**Background**

Maintenance fitters and machine operators oil bearings, hinges and slides many times a shift. They often have one hand on the machine, and the oil holes sit behind guards. They need a refillable pump oil can that is held and worked with one hand, the thumb doing the pumping. It should give single drops or a jet as wanted.

**Goals**

- Hold at least 300 ml, filled to the shoulder.
- Deliver 0.5 to 1.0 ml per full press. A short, slow press gives drops and a quick, full one gives a jet.
- Need no more than 30 N of thumb force, pressed straight down, while delivering against 1.5 bar.
- Bring the nozzle's end at least 60 mm out from the side of the can, and let it enter a 3 mm oil hole.
- Open for filling without tools, through an opening at least 25 mm wide.
- Leave at least 30 mm of clear depth for gloved fingers in the grip.

**Constraints**

- Volume: 50,000 a year.
- Factory cost: no more than 6 euros each.
- Storage: a shelf bay 250 mm long, 90 mm wide and 210 mm high.
- Empty mass: no more than 350 g.
- Overload: 60 N of thumb force straight down, with the nozzle blocked, must bend nothing for good.
- Oils: mineral machine oils of 30 to 100 mPa·s at working temperature.
- Knocked over, the can may lose no more than a few drops a minute.
- Surroundings: damp, unheated workshops with oily hands. The can must be easy to spot among grey tools.
- Nothing on the can has to mate with other equipment. Processes and suppliers are open.

## Design

**What the thumb has to do**

1. **Pump size.** A 9 mm bore with a 12 mm stroke sweeps π/4 × 9² × 12 = 763 mm³, or 0.76 ml, the middle of the asked range. At 1.5 bar the oil pushes back with 0.15 × 63.6 = 9.5 N. A 12 mm bore would raise that to 17 N and give 0.11 ml per millimetre of stroke instead of 0.06 ml, so drops would be harder to meter.

2. **Lever ratio.** The rod hangs 25.5 mm in front of the pivot. A thumb pressing straight down acts 25.2 mm behind it at rest and 29.6 mm at full stroke, because the pad swings down 26°. The return spring gives 5.5 N at rest and 11.8 N at full stroke.
   - Start: (5.5 + 9.5) × 25.5 / 25.2 = 15 N.
   - End: (11.8 + 9.5) × 25.5 / 29.6 = 18 N.

3. **Overload.** 60 N at full stroke puts 60 × 29.6 / 25.5 = 70 N on the rod. With the nozzle blocked, the chamber sees (70 − 11.8) / 63.6 = 0.92 MPa, about 9 bar.

**Everything the hand touches sits on the cap**

4. **Handle, lever, spout and pump form one unit with the screw cap.** The thumb's forces close inside this unit, and the neck thread carries only the can and its oil. A handle on the can's body would send those forces through the thread, and the cap would have to stop at one exact angle. Here the handle is also the wrench for opening.

5. **Body 75 mm across, with its shoulder at 83.5 mm.** This holds about 350 ml. A 60 mm body would need its shoulder at about 112 mm to hold 300 ml, and with the same top it would stand about 211 mm high, too tall for the shelf.

6. **Two drawn shells, soldered at mid-height.** In DC01, each is a shorter draw than the whole body would be. The upper shell's mouth is belled over the lower one for a 3.5 mm lap. The sheet is 0.4 mm below and 0.5 mm above, 107 g together. In 0.8 mm they would weigh 191 g and push the can past 350 g.

7. **Neck.** The opening is 28.5 mm wide. The pump sits 5.5 mm off centre and still clears the lip by about 3 mm as it turns out. Cap and neck carry a rolled round thread of 2.5 mm pitch, engaged for 2.5 turns. A 1.5 mm nitrile gasket is squeezed by 0.3 mm.

**A pump without a pressurised sliding seal to the outside**

8. **Fixed hollow piston, moving cylinder.** The rod draws the cylinder up, and oil rises through the piston straight into the spout. A piston pushed down from above would need a packed rod on the pressure side. Here the rod leaves the can through the air space above the oil.

9. **No piston seal.** Play is 0.04 mm on diameter over at least 20 mm of length. At 1.5 bar, 30 mPa·s oil leaks π × 9 × 0.02³ × 0.15 / (12 × 3×10⁻⁸ × 20) = 5 mm³/s, back into the can. This saves a part and serves the cost aim.

10. **Off-centre pull.** The rod pulls 12.5 mm beside the cylinder's axis. At a friction of 0.15, a slide jams if its grip is shorter than 2 × 0.15 × 12.5 = 3.8 mm. The grip is 20 to 32 mm.

11. **Valves.** Two 5 mm balls sit on 90° cones round 3 mm holes. The outlet ball is at the spout's root, so the spout stays full between presses. A hard press lifts it 2.2 mm onto the mouth of its spring's pocket, where two flutes keep about 5.5 mm² open. The inlet ball stops at a slotted keeper that it can't block.

12. **Vent.** The rod runs with 0.1 mm of play in the carrier, and air enters there. At rest the spring pulls the rod's cone into a countersink and plugs the hole.

**A lever without a pivot pin**

13. **The lever rocks on the sill of a window in the handle's lug.** Two 1.5 mm radius notches sit on the sill's edges. Shoulders behind the lug and the rod in the lever's slot keep it there. A pin would add a part, drilled holes and a riveting step, so the cost aim decides this. At 60 N the notched section carries 60 × 29.6 = 1,780 N·mm on about 16 mm³, or 110 MPa, and somewhat more with its rounded edges. That is close to the yield of soft DC01, which the lever's deep shape needs, so it must be tested.

14. **Carrier and handle in S355 strip.** The 17.5 × 2.5 mm carrier sees 70 × 29.5 / 18.2 = 113 MPa where the handle's upper end first bears on it. That is too close to the yield of soft DC01, and S355 yields at about three times this stress.

**Reaching the oil hole**

15. **Spout.** It leans 48° from vertical and then bends 40°, so the nozzle points almost level while the can stays upright. It tapers from 12 to 3.8 mm in 0.5 mm sheet. The bend radius of 36 mm is six to eight diameters there.

16. **Nozzle.** Its point is 1.7 mm across with a 1.2 mm jet. A full stroke in 0.25 s of 100 mPa·s oil costs about 0.3 bar in the jet. A 0.8 mm jet would take 1.4 bar by itself.

**How 50,000 a year are made**

- Shells and cap: drawn and trimmed. The upper shell and the cap are also pierced, and their thread and edges rolled. This asks for rounded corners and a shallow thread.
- Spout: a tapered blank pressed to a U, closed, seam welded and bent.
- Carrier, handle, lever, strap and keeper: press tools. The lever's slot is cut after forming.
- Nozzle, piston, cylinder and foot: turned brass C360, with stock drill sizes, and 90° seats in piston and foot.
- Boss and rod: cold formed from C10C wire.
- Springs: coiled. Gasket: cut with a steel-rule die.
- Bought: two 5 mm balls, two 3/32 × 5/16 inch rivets, one 1.5 × 6 spring pin to ISO 8752.
- Outside: red paint after joining. Pump seat, rod guide and threads are masked.

**Order of assembly**

1. Solder the shells, test for leaks and paint.
2. Solder strap and foot to the cylinder. Drop in the inlet ball, keeper and return spring.
3. Rivet the handle to the carrier. Set the carrier's pegs in the cap and plug weld them.
4. Braze carrier, boss and spout to the cap in one heat. Solder on the nozzle.
5. Drill, ream and countersink the rod's guide, so that no braze can spoil it. Paint.
6. Fit the gasket, outlet spring and ball, and screw in the piston with thread sealant.
7. Thread the lever nose first through the lug, then drop the rod through lever and carrier.
8. Slide the cylinder on the piston and press the pin through strap and rod.
9. Screw the unit on the can and test delivery.

**Check against the brief**

- Capacity: met, about 350 ml.
- Delivery: met with more than about 60 ml in the can, 0.76 ml swept; open below that. If tolerances open the piston's play to 0.08 mm, about 0.67 ml remains in a one-second stroke of thin oil.
- Drops and jet: to be tested.
- Thumb force: met by calculation. The 18 N at full stroke becomes 20 N with the jet's 0.3 bar in a quick press of 100 mPa·s oil, and an estimated 24 N with friction, against 30 N.
- Reach: met, 75 mm. The 1.7 mm point enters a 3 mm hole.
- Opening: met, 28.5 mm, unscrewed by the handle.
- Finger room: met, 33 mm at the narrowest.
- Shelf: met, 220 × 76 × 183 mm.
- Empty mass: estimated at 300 g, to be weighed.
- Overload: to be tested. The lever is nearest its limit, at 110 MPa or somewhat more against a least yield of 140.
- Leakage when knocked over: to be tested. The rod's cone seals metal to metal.
- Visibility: met, red paint outside.
- Damp: to be tested. The can's inside, the boss and the rod below its head are bare steel and rely on the oil.
- Oily hands: to be tested. The handle's waves hold the fingers, but the lever's pad is smooth paint and needs ribs if the thumb slips.
- Volume: the processes suit 50,000 a year.
- Cost: not costed. Pieces, joining, paint and assembly must be priced against the 6 euros before release. The pinless lever, unsealed piston and unpacked rod serve it.

Trade-offs I accept, except the first, which is open:

- The inlet rises with the cylinder, from 2.1 to 14.1 mm above the floor. Below about 60 ml, full strokes draw some air and only short ones deliver cleanly. The buyer must still say whether that will do; if not, the pump needs a wider bore and a shorter stroke.
- A dry spout holds about 5 ml and takes some seven strokes to fill.
- If the can is tipped while pumping, a little oil seeps past the rod.
- There is no inlet strainer.

design.py (build123d, millimetres) builds the pieces and their assembly, and ends with product, the parts list, where each made piece names the folder of its shop programs. Its other words: bodies: what moves as one, the first standing still; joins: how the copies of a body hold; joints: a tree, each at 0 in the pose drawn; holds_by: the pair that keeps a setting, or hand, or load; stops: copies that meet at the end of a range; loops: pins that close a linkage; followers: pushed along until they touch; springs: their two ends; order: each copy with the way it comes from, and how far; show: about six seconds of the product at work; set: formed after fitting; comes_out: pulls right out; along: threaded on before the wire is fixed; yearly: how many are made in a year; spec: the ratings, loads, sizes and flows of such a product; turn: leaves its place by turning; lead: screwed in along its way.

FILE: design.py
from math import asin, cos, degrees, pi, radians, sin, sqrt, tan

from build123d import *


sheet, lower_sheet, solder_gap, edge_break = 0.5, 0.4, 0.1, 0.3
mid, lower_mid = sheet / 2, lower_sheet / 2

# Can: two drawn shells, lapped and soldered at the bead
can_r, foot_radius, bead_z, bead_h = 37.5, 4, 44, 3.5
shoulder_z, ledge_r, ledge_z = 83.5, 24, 92
floor_r, floor_rise, stand_r = 26, 1.5, 30  # raised floor
mouth_r, lip_h, lip_tuck = 14.5, 1.8, 1.2  # the neck's lip is curled in and tucked under, so that the pump slides past it

# Cap, and the round thread that is rolled into it and into the neck
cap_d, cap_z, cap_h, crown_radius = 38.5, 108.5, 12.5, 1.25
rim_r, rim_h, curl_r = 20.7, 2, 0.8
pitch, thread_depth, thread_turns, cap_thread_z = 2.5, 0.9, 3, 99
thread_play, flank_shift, neck_thread_z = 0.25, 0.2, cap_thread_z - pitch / 2  # screwed tight, so the flanks bear
gasket_d, gasket_hole, gasket_t, squeeze = 37, 28, 1.5, 0.3  # kept behind the thread
wall_r, skirt_r = can_r - mid, cap_d / 2 - mid
bead_r, neck_r = wall_r + sheet + solder_gap, skirt_r - sheet - thread_depth - thread_play
seam_z, rim_z, ceiling_z = bead_z + bead_h, cap_z - cap_h + mid, cap_z - sheet
lip_z = ceiling_z - gasket_t + squeeze

# Radius, height and corner radius along the middle of each drawn sheet
lower_line = [(can_r - lower_mid, seam_z, 0), (can_r - lower_mid, lower_mid, foot_radius), (stand_r, lower_mid, foot_radius),
              (floor_r, floor_rise + lower_mid, foot_radius), (0, floor_rise + lower_mid, 0)]
upper_line = [(bead_r, bead_z, 0), (bead_r, seam_z, crown_radius), (wall_r, seam_z + 0.8, crown_radius), (wall_r, shoulder_z, 5),
              (ledge_r, ledge_z, 4), (neck_r, ledge_z, 2.5), (neck_r, lip_z - mid, crown_radius),
              (mouth_r, lip_z - mid, curl_r), (mouth_r, lip_z - mid - lip_h, curl_r), (mouth_r + lip_tuck, lip_z - mid - lip_h, 0)]
cap_line = [(skirt_r + sheet, rim_z + rim_h, 0), (rim_r, rim_z + rim_h, curl_r), (rim_r, rim_z, curl_r), (skirt_r, rim_z, curl_r),
            (skirt_r, cap_z - mid, crown_radius), (0, cap_z - mid, 0)]

# Spout: one taper from mitre to tip, its root over the pump; the welded seam underneath is drawn smooth
pump_x, root_d, tip_d = -5.5, 12, 3.8
spout_lean, spout_bend, spout_radius = 48, 40, 36
spout_stub, spout_run, spout_tip = 8, 93, 10
spout_l = spout_run + spout_radius * radians(spout_bend) + spout_tip
taper = (root_d - tip_d) / spout_l
nozzle_d, nozzle_l, nozzle_cone, nozzle_point = 5.2, 9.5, 4.5, 1.7
socket_d, socket_l, jet_d = 4.2, 4, 1.2

# Carrier and handle
strip_w, carrier_t, handle_t = 17.5, 2.5, 2
fork_r, fork_tip, fork_corner, fork_blend, carrier_end = 16.5, -6, 2, 6, 50
fork_play = 0.2  # the fork hugs the spout's root
peg_d, pegs = 3, [(-1.5, -10.5), (-1.5, 10.5)]  # half-sheared: a pit on top, and below a peg that locates in the cap
fork_root = pump_x + root_d / 2 / (cos(radians(spout_lean)) - taper / 2 * sin(radians(spout_lean))) + fork_play
lug_x, lug_top, lug_corner = 32.5, 140.5, 5
window_w, window_h, window_corner = 11.2, 7.8, 0.3  # just high enough to pass the lever's crook
rivet_xs, rivet_head, rivet_rise, rivet_edge = (43.5, 26), 4.8, 0.8, 0.6
rivet_d, rivet_hole = 2.4, 2.6  # 3/32 inch flat-head rivet
over_z, under_z = cap_z + carrier_t + handle_t / 2, cap_z - handle_t / 2
wave, wave_dx, wave_dz = [(82.5, 93.5, 6), (89.5, 83.5, 22)], 9, -21.5
waves = [(x + k * wave_dx, z + k * wave_dz, r) for k in range(3) for x, z, r in wave][:-1]
lug_bend = 2 * handle_t  # the least for S355 strip
handle_line = [  # x, z and bend radius at the middle of the strip
    (lug_x, lug_top, 0), (lug_x, over_z, lug_bend), (80, over_z, 13), *waves,
    (109.5, 38.5, 12), (82, 5.5, 19.5), (37.5, under_z, 6), (21, under_z, 0)]

# Lever: x, z and radius from the fulcrum; outline and slot lie tilted, as it is pressed
lever_t, lever_edge, lever_tilt = 1.5, 2.3, 25
lever_back = [(-36, -13.2, 0), (-21.9, -13.2, 5), (-13.7, 4.3, 12), (14.5, 8.8, 40), (40, 25.5, 0)]
lever_hem = [(-30.8, -15.4, 0), (-19.3, -15.4, 8), (-9.7, -1.7, 9), (19, 2.8, 45), (40, 20.5, 0)]
nose_w, waist_w, pad_w, nose_x, pad_x = 9, 10.6, 13, -40, 29.5
shoulder_x, shoulder_root, shoulder_round = 1, 1, 2.6  # shoulders behind the window's posts stop it forward
slot_w, slot_from, slot_to = 4, -31.2, -21  # the slot's front end stops it backward on the rod
notch_r = 1.5  # rocks on both edges of the window's sill
fulcrum = (lug_x, 0, 127)
sill_z = fulcrum[2] + sqrt(notch_r**2 - (handle_t / 2) ** 2)
swing, free_swing = 26.2, 1  # full stroke, and the slack that lets the rod's cone seat

# Pull rod: it runs in a reamed hole of the carrier, and its origin is where its cone plugs that hole
rod_x, head_d, head_z, head_rim = 7, 6, 3.8, 0.8
rod_d, rod_neck, rod_end = 3, 3.7, 3
guide_d, guide_seat, rod_hole = 3.1, 3.5, 3.5  # the guide's play vents the can; the cap's hole clears the rod
seat_z, throat_z = cap_z + carrier_t, head_z - (head_d - rod_neck) / 2
rod_head = [(rod_d, (rod_d - guide_seat) / 2), (rod_neck, (rod_neck - guide_seat) / 2), (rod_neck, throat_z), (head_d, head_z),
            (head_d, head_z + head_rim / 2), (head_d - 2 * head_rim, head_z + head_rim), (0, head_z + head_rim)]

# Pump: a cylinder that is drawn up over a fixed hollow piston
bore, bore_play, stroke, pump_bar = 9, 0.04, 12, 1.5
ball_d, seat_d, drill_slope = 5, 3, tan(radians(31))  # each ball lies on a 90 degree cone round a hole of seat_d
boss_d, boss_l, flange_d, flange_l = 11, 17, 15.5, 1.5
dome_r, dome_h, port_d = root_d / 2 - sheet - solder_gap, 4, 2.5  # the boss's dome fits the spout's bore and locates it
chamber_l, pocket_d, pocket_l = 12.5, 4.2, 20  # the mouth of the spring's pocket stops the outlet ball
flute_span, flute_w, flute_corner = 6.5, 2.5, 1  # two flutes along the pocket, which the ball can't block
pump_thread, pump_pitch, tapped_l = 8, 1, 11  # M8 x 1
piston_af, grip_l, slide_l, stud_l = 10, 10, 32, 9
relief_d, relief_l, cup_d, way_d, way_l = 6.5, 2, 5.5, 4.5, 32
cylinder_d, cylinder_l, mouth_cone = 10, 59, 0.15
foot_l, plug_l, well_d, well_l = 10, 4, 6, 4
keeper_d, keeper_t, keeper_slot = 8.4, 0.5, (6, 2.5)  # a slot that the ball can't block
strap_t, strap_w, strap_drop, strap_wrap, strap_bend = 0.6, 10, 2, 240, 2
ear_gap, ear_end, ear_corner, ear_hole = 3.4, 2.5, 3, 1.7  # the rod swivels between the ears, so it can't bind the pump
pin_d, pin_l, pin_wall = 1.5, 6, 0.3  # ISO 8752
strap_r, ear_y, reach = (cylinder_d + solder_gap + strap_t) / 2, (ear_gap + strap_t) / 2, rod_x - pump_x
knee_x = (ear_y * sin(radians(strap_wrap / 2)) - strap_r) / cos(radians(strap_wrap / 2))
core_d = pump_thread - pump_pitch
pocket_z = chamber_l + (core_d - pocket_d) / 2 * drill_slope
boss_z = ceiling_z - boss_l
piston_z = boss_z - grip_l - slide_l
cylinder_z = boss_z - grip_l - stroke - cylinder_l
keeper_z = cylinder_z + plug_l
foot_z = keeper_z - foot_l
pin_z = cylinder_z + cylinder_l - strap_drop - strap_w / 2
rod_l = seat_z - pin_z + rod_end
ball_rise = ball_d / sqrt(2)
inlet_ball_z = keeper_z - well_l - well_d / 2 + ball_rise
outlet_ball_z = boss_z + stud_l - cup_d / 2 + ball_rise
inlet_lift = keeper_z - sqrt(ball_d**2 - keeper_slot[1] ** 2) / 2 - inlet_ball_z
outlet_lift = boss_z + pocket_z - sqrt(ball_d**2 - pocket_d**2) / 2 - outlet_ball_z

return_d, return_wire, return_coils, return_free = 8, 0.7, 12, 45
outlet_d, outlet_wire, outlet_coils, outlet_free = 3.8, 0.3, 10, 9.3
return_z = keeper_z + keeper_t
outlet_z = outlet_ball_z + sqrt(ball_d**2 - (outlet_d - 2 * outlet_wire) ** 2) / 2
return_l, outlet_l = piston_z - return_z, boss_z + pocket_l - outlet_z

UP = (Align.CENTER, Align.CENTER, Align.MIN)


def ring(d, wall, length):
    """A plain tube that stands on z = 0."""
    with BuildPart() as part:
        Cylinder(d / 2, length, align=UP)
        Hole(d / 2 - wall)
    return part.part


def rounded(corners):
    """A line through (x, z, radius) corners."""
    with BuildLine(mode=Mode.PRIVATE) as line:
        FilletPolyline([c[:2] for c in corners], radius=[c[2] for c in corners[1:-1]])
    return line.wire()


def drawn_wall(corners, t=sheet):
    """Sheet about z; the corners lie on its middle."""
    with BuildPart() as wall:
        with BuildSketch(Plane.XZ):
            with BuildLine():
                add(rounded(corners))
            trace(line_width=t)
        revolve()
    return wall.part


def thread_face(r, z0, way, shift):
    """A right-hand round thread that runs out at both ends, raised outward (1) or inward (-1) from radius r."""
    rings, steps = [], 8 * thread_turns
    for k in range(steps + 1):
        z = z0 + thread_turns * pitch * k / steps
        lift, turn = thread_depth / 2 * sin(pi / 8 * min(k, steps - k, 4)) ** 2, 2 * pi * (z + shift) / pitch
        rings.append(Wire.make_circle(r + way * lift, Plane((lift * cos(turn), lift * sin(turn), z))))
    return Shell.make_loft(rings).face()


def rolled(shell, r, z0, way, shift=0):
    """The shell with a thread rolled through the wall whose middle has radius r."""
    band = Plane.XY.offset(z0) * ring(2 * (r + sheet), 2 * sheet, thread_turns * pitch)
    kept = [f for f in (shell - band).faces() if not (f.is_planar and abs(abs(f.center().Z - band.center().Z) - thread_turns * pitch / 2) < 0.01)]
    return Solid(Shell([*kept, *(thread_face(r + side * sheet / 2, z0, way, shift) for side in (1, -1))]))


def make_lower_shell():
    return drawn_wall(lower_line, lower_sheet)


def make_upper_shell():
    return rolled(drawn_wall(upper_line), neck_r, neck_thread_z, 1, flank_shift)


def drawn_cap(line):
    with BuildPart() as cap:
        add(drawn_wall(line))
        with Locations((pump_x, 0, cap_z)):
            Hole(dome_r + solder_gap)
        with Locations([(x, y, cap_z) for x, y in pegs]):
            Hole((peg_d + solder_gap) / 2)
        with Locations((rod_x, 0, cap_z)):
            Hole(rod_hole / 2)
    return cap.part


def make_cap():
    return rolled(drawn_cap(cap_line), skirt_r, cap_thread_z, -1)


def spout_path():
    """The spout's centre line along z: run, knee and tip."""
    with BuildLine():
        run = Line((0, -spout_stub), (0, spout_run))
        knee = JernArc(run @ 1, run % 1, spout_radius, spout_bend)
        tip = Line(knee @ 1, knee @ 1 + (knee % 1) * spout_tip)
    return [Plane.XZ * line.edge() for line in (run, knee, tip)]


def make_spout():
    with BuildPart() as spout:
        for wall, mode in ((0, Mode.ADD), (sheet, Mode.SUBTRACT)):
            for line, start, n in zip(spout_path(), (-spout_stub, spout_run, spout_l - spout_tip), (1, 6, 1)):
                for k in range(n + 1):
                    with BuildSketch(Plane(line @ (k / n), (0, 1, 0), line % (k / n))):
                        Circle((root_d - taper * (start + line.length * k / n)) / 2 - wall)
                loft(mode=mode)
        split(bisect_by=Plane.XY.rotated((0, spout_lean, 0)))
    return spout.part


def turned(*points):
    """A solid about z from its (diameter, z) corners."""
    with BuildPart() as part:
        with BuildSketch(Plane.XZ):
            Polygon([(d / 2, z) for d, z in points], align=None)
        revolve()
    return part.part


def make_nozzle():
    return turned((socket_d, 0), (nozzle_d, 0), (nozzle_d, nozzle_l - nozzle_cone), (nozzle_point, nozzle_l), (jet_d, nozzle_l),
                  (jet_d, socket_l + (socket_d - jet_d) / 2 * drill_slope), (socket_d, socket_l))


def make_carrier():
    with BuildPart() as carrier:
        with BuildSketch() as plan:
            Circle(fork_r)
            with Locations((carrier_end / 2, 0)):
                SlotOverall(carrier_end, strip_w)
            split(bisect_by=Plane.YZ.offset(fork_tip))
            fillet(plan.vertices().filter_by(lambda v: v.X < fork_r), fork_blend)
            with Locations((pump_x, 0)):
                Ellipse(fork_root - pump_x, root_d / 2 + fork_play, mode=Mode.SUBTRACT)
            fillet(plan.vertices().filter_by(lambda v: v.X < pump_x and abs(v.Y) < strip_w / 2), fork_corner)
            with Locations([(x, 0) for x in rivet_xs]):
                Circle(rivet_hole / 2, mode=Mode.SUBTRACT)
        extrude(amount=carrier_t)
        with Locations([(x, y, carrier_t) for x, y in pegs]):
            Hole(peg_d / 2, sheet)
        with Locations([(x, y, -sheet) for x, y in pegs]):
            Cylinder(peg_d / 2, sheet, align=UP)
        with Locations((rod_x, 0, carrier_t)):
            CounterSinkHole(guide_d / 2, guide_seat / 2, counter_sink_angle=90)
    return carrier.part


def make_handle():
    with BuildPart() as handle:
        with BuildSketch(Plane.XZ):
            with BuildLine():
                add(rounded(handle_line))
            trace(line_width=handle_t)
        extrude(amount=strip_w / 2, both=True)
        fillet(handle.edges().filter_by(Axis.X).group_by(Axis.Z)[-1], lug_corner)
        with BuildSketch(Plane.YZ.offset(lug_x)):
            with Locations((0, sill_z + window_h / 2)):
                RectangleRounded(window_w, window_h, window_corner)
        extrude(amount=handle_t, both=True, mode=Mode.SUBTRACT)
        with Locations((rivet_xs[0], 0, over_z), (rivet_xs[1], 0, under_z)):
            Cylinder(rivet_hole / 2, 2 * handle_t, mode=Mode.SUBTRACT)
    return handle.part


def make_rivet():
    grip = carrier_t + handle_t
    with BuildPart() as rivet:
        Cylinder(rivet_d / 2, grip, align=UP)
        with Locations((0, 0, grip), (0, 0, -rivet_rise)):
            Cylinder(rivet_head / 2, rivet_rise, align=UP)
        ends = rivet.edges().group_by(Axis.Z)
        fillet(ends[0] + ends[-1], rivet_edge)
    return rivet.part


def lever_form(inset):
    """The solid under the lever's back, inset from its outside; the shoulders stand upright at rest."""
    with BuildPart() as form:
        with BuildSketch(Plane.XZ.rotated((0, lever_tilt, 0))):
            with BuildLine():
                add(back := rounded(lever_back))
                Polyline(back @ 1, (60, -10), (-20, -45), back @ 0)
            make_face()
            offset(amount=-inset)
        extrude(amount=pad_w, both=True)
        with BuildSketch():
            SlotCenterPoint((0, 0), (pad_x, 0), pad_w - 2 * inset)
            Rectangle(-2 * nose_x + pad_w, pad_w - 2 * inset, align=(Align.MAX, Align.CENTER))
        extrude(amount=pad_w, both=True, mode=Mode.INTERSECT)
        with BuildSketch(upright := Plane.XY.rotated((0, lever_tilt, 0))):
            x, y = shoulder_x + inset * tan(pi / 8), waist_w / 2 - inset
            Polygon((nose_x, nose_w / 2 - inset), (x, y), (x + pad_w, y + pad_w), (nose_x, y + pad_w), align=None)
            mirror(about=Plane.XZ)
        extrude(amount=3 * pad_w, both=True, mode=Mode.SUBTRACT)
        for half_w, radius in ((y, shoulder_root + inset), (pad_w / 2 - inset, shoulder_round - inset)):
            fillet([e for e in form.edges().filter_by(Axis((0, 0, 0), upright.z_dir)) if abs(abs(e.center().Y) - half_w) < 0.01], radius)
        top = form.faces().filter_by(lambda f: f.normal_at().Z > 0.5)
        rim = [e for f in top for e in f.edges() if not (e.geom_type == GeomType.LINE and abs(e.tangent_at().Y) > 0.99)]
        fillet(rim, lever_edge - inset)
    return form.part


def make_lever():
    outside, inside = lever_form(0), lever_form(lever_t)
    with BuildPart() as lever:
        add(outside)
        add(inside, mode=Mode.SUBTRACT)
        with BuildSketch(Plane.XZ.rotated((0, lever_tilt, 0))):
            with BuildLine():
                add(hem := rounded(lever_hem))
                Polyline(hem @ 1, hem @ 1 + (0, 20), hem @ 0 + (0, 40), hem @ 0)
            make_face()
        extrude(amount=pad_w, both=True, mode=Mode.INTERSECT)
        with BuildSketch():
            with Locations(((slot_from + slot_to) / 2, 0)):
                SlotOverall(slot_to - slot_from, slot_w)
        extrude(amount=pad_w, both=True, mode=Mode.SUBTRACT)
        Cylinder(notch_r, 2 * pad_w, rotation=(90, 0, 0), mode=Mode.SUBTRACT)
    return lever.part


def make_pull_rod():
    with BuildPart() as rod:
        add(turned((0, -rod_l), (rod_d - 2 * edge_break, -rod_l), (rod_d, edge_break - rod_l), *rod_head))
        with Locations(Plane.XZ.shift_origin((0, 0, rod_end - rod_l))):
            Hole(pin_d / 2)
    return rod.part


def make_gasket():
    with BuildPart() as gasket:
        Cylinder(gasket_d / 2, gasket_t, align=UP)
        Hole(gasket_hole / 2)
    return gasket.part


def make_boss():
    crown_z = boss_l + sheet
    with BuildPart() as boss:
        with BuildSketch(Plane.XZ):
            with BuildLine():
                dome = CenterArc((0, crown_z), dome_r, 0, degrees(asin(dome_h / dome_r)))
                Polyline(dome @ 1, *((d / 2, z) for d, z in (
                    (port_d, crown_z + dome_h), (port_d, pocket_l), (pocket_d, pocket_l), (pocket_d, pocket_z),
                    (core_d, chamber_l), (core_d, tapped_l), (pump_thread, tapped_l), (pump_thread, 0), (boss_d - 2 * edge_break, 0),
                    (boss_d, edge_break), (boss_d, boss_l - flange_l), (flange_d, boss_l - flange_l), (flange_d, boss_l), (2 * dome_r, boss_l))), dome @ 0)
            make_face()
        revolve()
        with BuildSketch(Plane.XY.offset(chamber_l)):
            RectangleRounded(flute_span, flute_w, flute_corner)
        extrude(amount=pocket_l - chamber_l, mode=Mode.SUBTRACT)
    return boss.part


def make_piston():
    d, shoulder, top = bore - bore_play, slide_l + grip_l, slide_l + grip_l + stud_l
    with BuildPart() as piston:
        add(turned((seat_d, way_l + (way_d - seat_d) / 2 * drill_slope), (way_d, way_l), (way_d, 0),
                   (d - 2 * edge_break, 0), (d, edge_break), (d, slide_l), (2 * piston_af, slide_l), (2 * piston_af, shoulder),
                   (relief_d, shoulder), (relief_d, shoulder + relief_l), (pump_thread, shoulder + relief_l),
                   (pump_thread, top - (pump_thread - relief_d) / 2), (relief_d, top), (cup_d, top), (seat_d, top - (cup_d - seat_d) / 2)))
        with BuildSketch():
            RegularPolygon(piston_af / 2, 6, major_radius=False)
        extrude(amount=top, mode=Mode.INTERSECT)
    return piston.part


def make_cylinder():
    return turned((bore, 0), (cylinder_d, 0), (cylinder_d, cylinder_l - 2 * mouth_cone), (cylinder_d - 2 * mouth_cone, cylinder_l),
                  (bore + 2 * mouth_cone, cylinder_l), (bore, cylinder_l - mouth_cone))


def make_foot():
    plug_d, shoulder = bore - solder_gap, foot_l - plug_l
    return turned((seat_d, 0), (cylinder_d, 0), (cylinder_d, shoulder), (plug_d, shoulder), (plug_d, foot_l - edge_break), (plug_d - 2 * edge_break, foot_l),
                  (well_d, foot_l), (well_d, foot_l - well_l), (seat_d, foot_l - well_l - (well_d - seat_d) / 2))


def make_keeper():
    with BuildPart() as keeper:
        with BuildSketch():
            Circle(keeper_d / 2)
            SlotOverall(*keeper_slot, mode=Mode.SUBTRACT)
        extrude(amount=keeper_t)
    return keeper.part


def make_strap():
    with BuildPart() as strap:
        with BuildSketch():
            with BuildLine():
                wrap = CenterArc((0, 0), strap_r, 180 - strap_wrap / 2, strap_wrap)
                for end, side in ((wrap @ 0, 1), (wrap @ 1, -1)):
                    FilletPolyline(end, (knee_x, side * ear_y), (reach + ear_end, side * ear_y), radius=strap_bend)
            trace(line_width=strap_t)
        extrude(amount=strap_w / 2, both=True)
        fillet(strap.edges().filter_by(Axis.Y).group_by(Axis.X)[-1], ear_corner)
        with Locations(Plane.XZ.shift_origin((reach, 0, 0))):
            Cylinder(ear_hole / 2, pin_l, mode=Mode.SUBTRACT)
    return strap.part


def make_pin():
    return ring(pin_d, pin_wall, pin_l)


def make_return_spring():
    return ring(return_d, return_wire, return_l)


def make_outlet_spring():
    return ring(outlet_d, outlet_wire, outlet_l)


def make_ball():
    with BuildPart() as ball:
        Sphere(ball_d / 2)
    return ball.part


spout_seat = Location((pump_x, 0, cap_z), (0, -spout_lean, 0))
spout_end = spout_seat * spout_path()[-1]
nozzle_seat = Plane(spout_end @ 1, z_dir=spout_end % 1).offset(-socket_l)

if __name__ == "__main__":
    ball, rivet = make_ball(), make_rivet()
    assembly = Compound(children=[
        Location() * make_lower_shell(),  # Lower shell-1
        Location() * make_upper_shell(),  # Upper shell-1
        Location() * make_cap(),  # Cap-1
        Location((0, 0, ceiling_z - gasket_t)) * make_gasket(),  # Gasket-1
        spout_seat * make_spout(),  # Spout-1
        Location(nozzle_seat) * make_nozzle(),  # Nozzle-1
        Location((0, 0, cap_z)) * make_carrier(),  # Carrier-1
        Location() * make_handle(),  # Handle-1
        Location((rivet_xs[0], 0, cap_z)) * rivet,  # Rivet-1
        Location((rivet_xs[1], 0, cap_z - handle_t)) * rivet,  # Rivet-2
        Location(fulcrum, (0, -lever_tilt, 0)) * make_lever(),  # Lever-1
        Location((rod_x, 0, seat_z)) * make_pull_rod(),  # Pull rod-1
        Location((pump_x, 0, boss_z)) * make_boss(),  # Boss-1
        Location((pump_x, 0, piston_z)) * make_piston(),  # Piston-1
        Location((pump_x, 0, cylinder_z)) * make_cylinder(),  # Cylinder-1
        Location((pump_x, 0, foot_z)) * make_foot(),  # Foot-1
        Location((pump_x, 0, pin_z)) * make_strap(),  # Strap-1
        Location((pump_x, 0, keeper_z)) * make_keeper(),  # Keeper-1
        Location((pump_x, 0, return_z)) * make_return_spring(),  # Return spring-1
        Location((pump_x, 0, outlet_z)) * make_outlet_spring(),  # Outlet spring-1
        Location((pump_x, 0, inlet_ball_z)) * ball,  # Ball-1
        Location((pump_x, 0, outlet_ball_z)) * ball,  # Ball-2
        Location((rod_x, pin_l / 2, pin_z), (90, 0, 0)) * make_pin(),  # Pin-1
    ])

RED, ABOVE, BELOW = "#d3221f paint", [0, 0, 1], [0, 0, -1]
product = {
    "name": "Thumb-lever pump oil can",
    "yearly": 50000,

    "pieces": {
        "Lower shell": {"folder": "lower_shell", "material": "steel DC01", "finish": RED},
        "Upper shell": {"folder": "upper_shell", "material": "steel DC01", "finish": RED},
        "Cap": {"folder": "cap", "material": "steel DC01", "finish": RED},
        "Gasket": {"folder": "gasket", "material": "rubber NBR", "finish": "black rubber"},
        "Spout": {"folder": "spout", "material": "steel DC01", "finish": RED},
        "Nozzle": {"folder": "nozzle", "material": "brass C360", "finish": RED},  # its point is masked and stays bare
        "Carrier": {"folder": "carrier", "material": "structural steel S355", "finish": RED},
        "Handle": {"folder": "handle", "material": "structural steel S355", "finish": RED},
        "Lever": {"folder": "lever", "material": "steel DC01", "finish": RED},
        "Pull rod": {"folder": "pull_rod", "material": "cold-heading steel C10C", "finish": RED},  # only the head is painted
        "Boss": {"folder": "boss", "material": "cold-heading steel C10C", "finish": "steel",
                 "threads": [{"male": False, "d": pump_thread, "pitch": pump_pitch, "from": [0, 0, 0], "to": [0, 0, tapped_l]}]},
        "Piston": {"folder": "piston", "material": "brass C360", "finish": "brass",
                   "threads": [{"male": True, "d": pump_thread, "pitch": pump_pitch, "from": [0, 0, slide_l + grip_l + relief_l], "to": [0, 0, slide_l + grip_l + stud_l]}]},
        "Cylinder": {"folder": "cylinder", "material": "brass C360", "finish": "brass"},
        "Foot": {"folder": "foot", "material": "brass C360", "finish": "brass"},
        "Strap": {"folder": "strap", "material": "brass C260", "finish": "brass"},
        "Keeper": {"folder": "keeper", "material": "brass C260", "finish": "brass"},
        "Return spring": {"folder": "return_spring", "material": "spring steel", "finish": "blackened steel"},
        "Outlet spring": {"folder": "outlet_spring", "material": "spring steel", "finish": "blackened steel"},
        "Rivet": {"bought": "flat-head solid steel rivet 3/32 x 5/16 inch", "material": "cold-heading steel C10C", "finish": RED, "set": True},
        "Ball": {"bought": "BALL 5"},
        "Pin": {"bought": "spring pin ISO 8752 1.5 x 6", "material": "spring steel", "finish": "blackened steel"},
    },
    "bodies": {
        "can": ["Lower shell-1", "Upper shell-1"],
        "head": ["Cap-1", "Gasket-1", "Spout-1", "Nozzle-1", "Carrier-1", "Handle-1", "Rivet-1", "Rivet-2",
                 "Boss-1", "Piston-1", "Return spring-1", "Outlet spring-1"],
        "lever": ["Lever-1"],
        "cylinder": ["Cylinder-1", "Foot-1", "Strap-1", "Keeper-1"],
        "rod": ["Pull rod-1", "Pin-1"],
        "inlet ball": ["Ball-1"],
        "outlet ball": ["Ball-2"],
    },
    "joins": [
        ["Upper shell-1", "Lower shell-1", "solder"],  # soft-soldered lap
        *[[f"Rivet-{n}", plate, "stake"] for n in (1, 2) for plate in ("Handle-1", "Carrier-1")],
        ["Carrier-1", "Cap-1", "weld"],  # plug welded at its two pegs
        ["Carrier-1", "Cap-1", "solder"],  # silver brazed over its face, in one heat with boss and spout
        ["Boss-1", "Cap-1", "solder"],
        ["Spout-1", "Cap-1", "solder"],
        ["Spout-1", "Boss-1", "solder"],
        ["Spout-1", "Carrier-1", "solder"],  # fillet brazed in the fork, which takes knocks on the spout
        ["Nozzle-1", "Spout-1", "solder"],  # soft-soldered socket
        ["Strap-1", "Cylinder-1", "solder"],  # soft-soldered lap, in one heat with the foot
        ["Foot-1", "Cylinder-1", "solder"],
        ["Pin-1", "Pull rod-1", "press"],
    ],
    "joints": [
        {"name": "cap", "type": "screw", "on": "can", "moves": "head", "at": [0, 0, cap_z], "axis": ABOVE, "pitch": pitch, "range": [0, 360 * thread_turns], "comes_out": True,
         "holds_by": ["Gasket-1", "Upper shell-1"]},
        {"name": "lever", "type": "hinge", "on": "head", "moves": "lever", "at": fulcrum, "axis": [0, 1, 0], "range": [-free_swing, swing],
         "holds_by": "hand"},  # no pin: it rocks in its notches, caged by its shoulders and the rod; the return spring brings it back through the rod
        {"name": "pump", "type": "slide", "on": "head", "moves": "cylinder", "at": [pump_x, 0, pin_z], "axis": ABOVE, "range": [0, stroke]},
        {"name": "swivel", "type": "hinge", "on": "cylinder", "moves": "rod", "at": [rod_x, 0, pin_z], "axis": [0, 1, 0]},
        {"name": "inlet", "type": "slide", "on": "cylinder", "moves": "inlet ball", "at": [pump_x, 0, inlet_ball_z], "axis": ABOVE, "range": [0, inlet_lift], "holds_by": "load"},
        {"name": "outlet", "type": "slide", "on": "head", "moves": "outlet ball", "at": [pump_x, 0, outlet_ball_z], "axis": ABOVE, "range": [0, outlet_lift], "holds_by": "load"},  # oil lifts it, its spring shuts it
    ],
    "loops": [{"between": ["rod", "head"], "type": "slot", "at": [rod_x, 0, seat_z - carrier_t / 2], "axis": [0, 1, 0], "along": ABOVE}],  # the rod in its guide
    "followers": [{"joint": "pump", "between": ["Pull rod-1", "Lever-1"], "toward": -1}],
    "stops": [
        {"joint": "lever", "at": -free_swing, "between": ["Lever-1", "Carrier-1"]},
        {"joint": "pump", "at": 0, "between": ["Pull rod-1", "Carrier-1"]},
        {"joint": "pump", "at": stroke, "between": ["Cylinder-1", "Piston-1"]},
        {"joint": "lever", "at": swing, "between": ["Lever-1", "Pull rod-1"]},  # the rod stands still once the cylinder meets the piston
        {"joint": "inlet", "at": 0, "between": ["Ball-1", "Foot-1"]},
        {"joint": "inlet", "at": inlet_lift, "between": ["Ball-1", "Keeper-1"]},
        {"joint": "outlet", "at": 0, "between": ["Ball-2", "Piston-1"]},
        {"joint": "outlet", "at": outlet_lift, "between": ["Ball-2", "Boss-1"]},
    ],
    "springs": [
        {"copy": "Return spring-1", "from": ["cylinder", [pump_x, 0, return_z]], "to": ["head", [pump_x, 0, piston_z]]},
        {"copy": "Outlet spring-1", "from": ["outlet ball", [pump_x, 0, outlet_z]], "to": ["head", [pump_x, 0, outlet_z + outlet_l]]},
    ],
    "order": [
        {"put": ["Lower shell-1"]},
        {"put": ["Upper shell-1"], "from": ABOVE, "travel": 20},  # the can is painted after this step
        {"group": "barrel", "steps": [
            {"put": ["Cylinder-1"]},
            {"put": ["Strap-1"], "from": ABOVE, "travel": 15},
            {"put": ["Foot-1"], "from": BELOW, "travel": 10},
            {"put": ["Ball-1"], "from": ABOVE, "travel": 70},
            {"put": ["Keeper-1"], "from": ABOVE, "travel": 60},
            {"put": ["Return spring-1"], "from": ABOVE, "travel": 60}]},
        {"group": "cap unit", "steps": [
            {"put": ["Handle-1"]},
            {"put": ["Carrier-1"], "from": [-1, 0, 0], "travel": 40},
            {"put": ["Rivet-1", "Rivet-2"], "from": ABOVE, "travel": 40},
            {"put": ["Cap-1"], "from": BELOW, "travel": 100},
            {"put": ["Boss-1"], "from": BELOW, "travel": 30},
            {"put": ["Spout-1"], "from": ABOVE, "travel": 40},
            {"put": ["Nozzle-1"], "from": nozzle_seat.z_dir, "travel": 15},  # after this step the rod's guide is drilled and reamed, and the unit painted
            {"put": ["Gasket-1"], "from": BELOW, "travel": 30},
            {"put": ["Outlet spring-1"], "from": BELOW, "travel": 30},
            {"put": ["Ball-2"], "from": BELOW, "travel": 20},
            {"put": ["Piston-1"], "from": BELOW, "travel": 20},  # screwed to its shoulder with thread sealant, which locks it
            {"put": ["Lever-1"], "turn": {"at": [lug_x + 2, 0, fulcrum[2]], "axis": [0, 1, 0], "angle": 27.5},
             "path": [[2.1, 0, 0], [3, 0, -0.95], [6.1, 0, 0], [11.5, 0, 6.1], [25, 0, 0]]},
            {"put": ["Pull rod-1"], "from": ABOVE, "travel": 70},
            {"put": ["@barrel"], "from": BELOW, "travel": 30},
            {"put": ["Pin-1"], "from": [0, -1, 0], "travel": 30}]},
        {"put": ["@cap unit"], "path": [[0, 0, thread_turns * pitch], [0, 0, 100]], "lead": pitch, "at": [0, 0, cap_z]},
    ],
    "show": [
        *2 * [{"move": {"inlet": 0, "outlet": outlet_lift}, "seconds": 0.2}, {"move": {"lever": swing}, "seconds": 1.3},
              {"move": {"inlet": inlet_lift, "outlet": 0}, "seconds": 0.2}, {"move": {"lever": 0}, "seconds": 1.2}],
        {"move": {"inlet": 0}, "seconds": 0.2},
    ],
    "spec": {
        "size": [220, 76, 183],
        "work": [{"drive": "lever", "by": "finger", "out": "pump", "travel": stroke, "newtons": round(pump_bar / 10 * pi * bore**2 / 4, 1)}],
        "loads": [{"joint": "lever", "newtons": 60}, {"in": "Cylinder-1", "bar": 10}],  # a thumb's full force, and what it gives with the nozzle blocked
        "flows": [{"of": "oil", "bar": pump_bar, "in": [pump_x, 0, foot_z + 1], "out": nozzle_seat.offset(nozzle_l - 2).origin,
                   "open": {"inlet": inlet_lift, "outlet": outlet_lift}, "shut": {"inlet": 0, "outlet": 0}, "bore": 1}],
    },
}
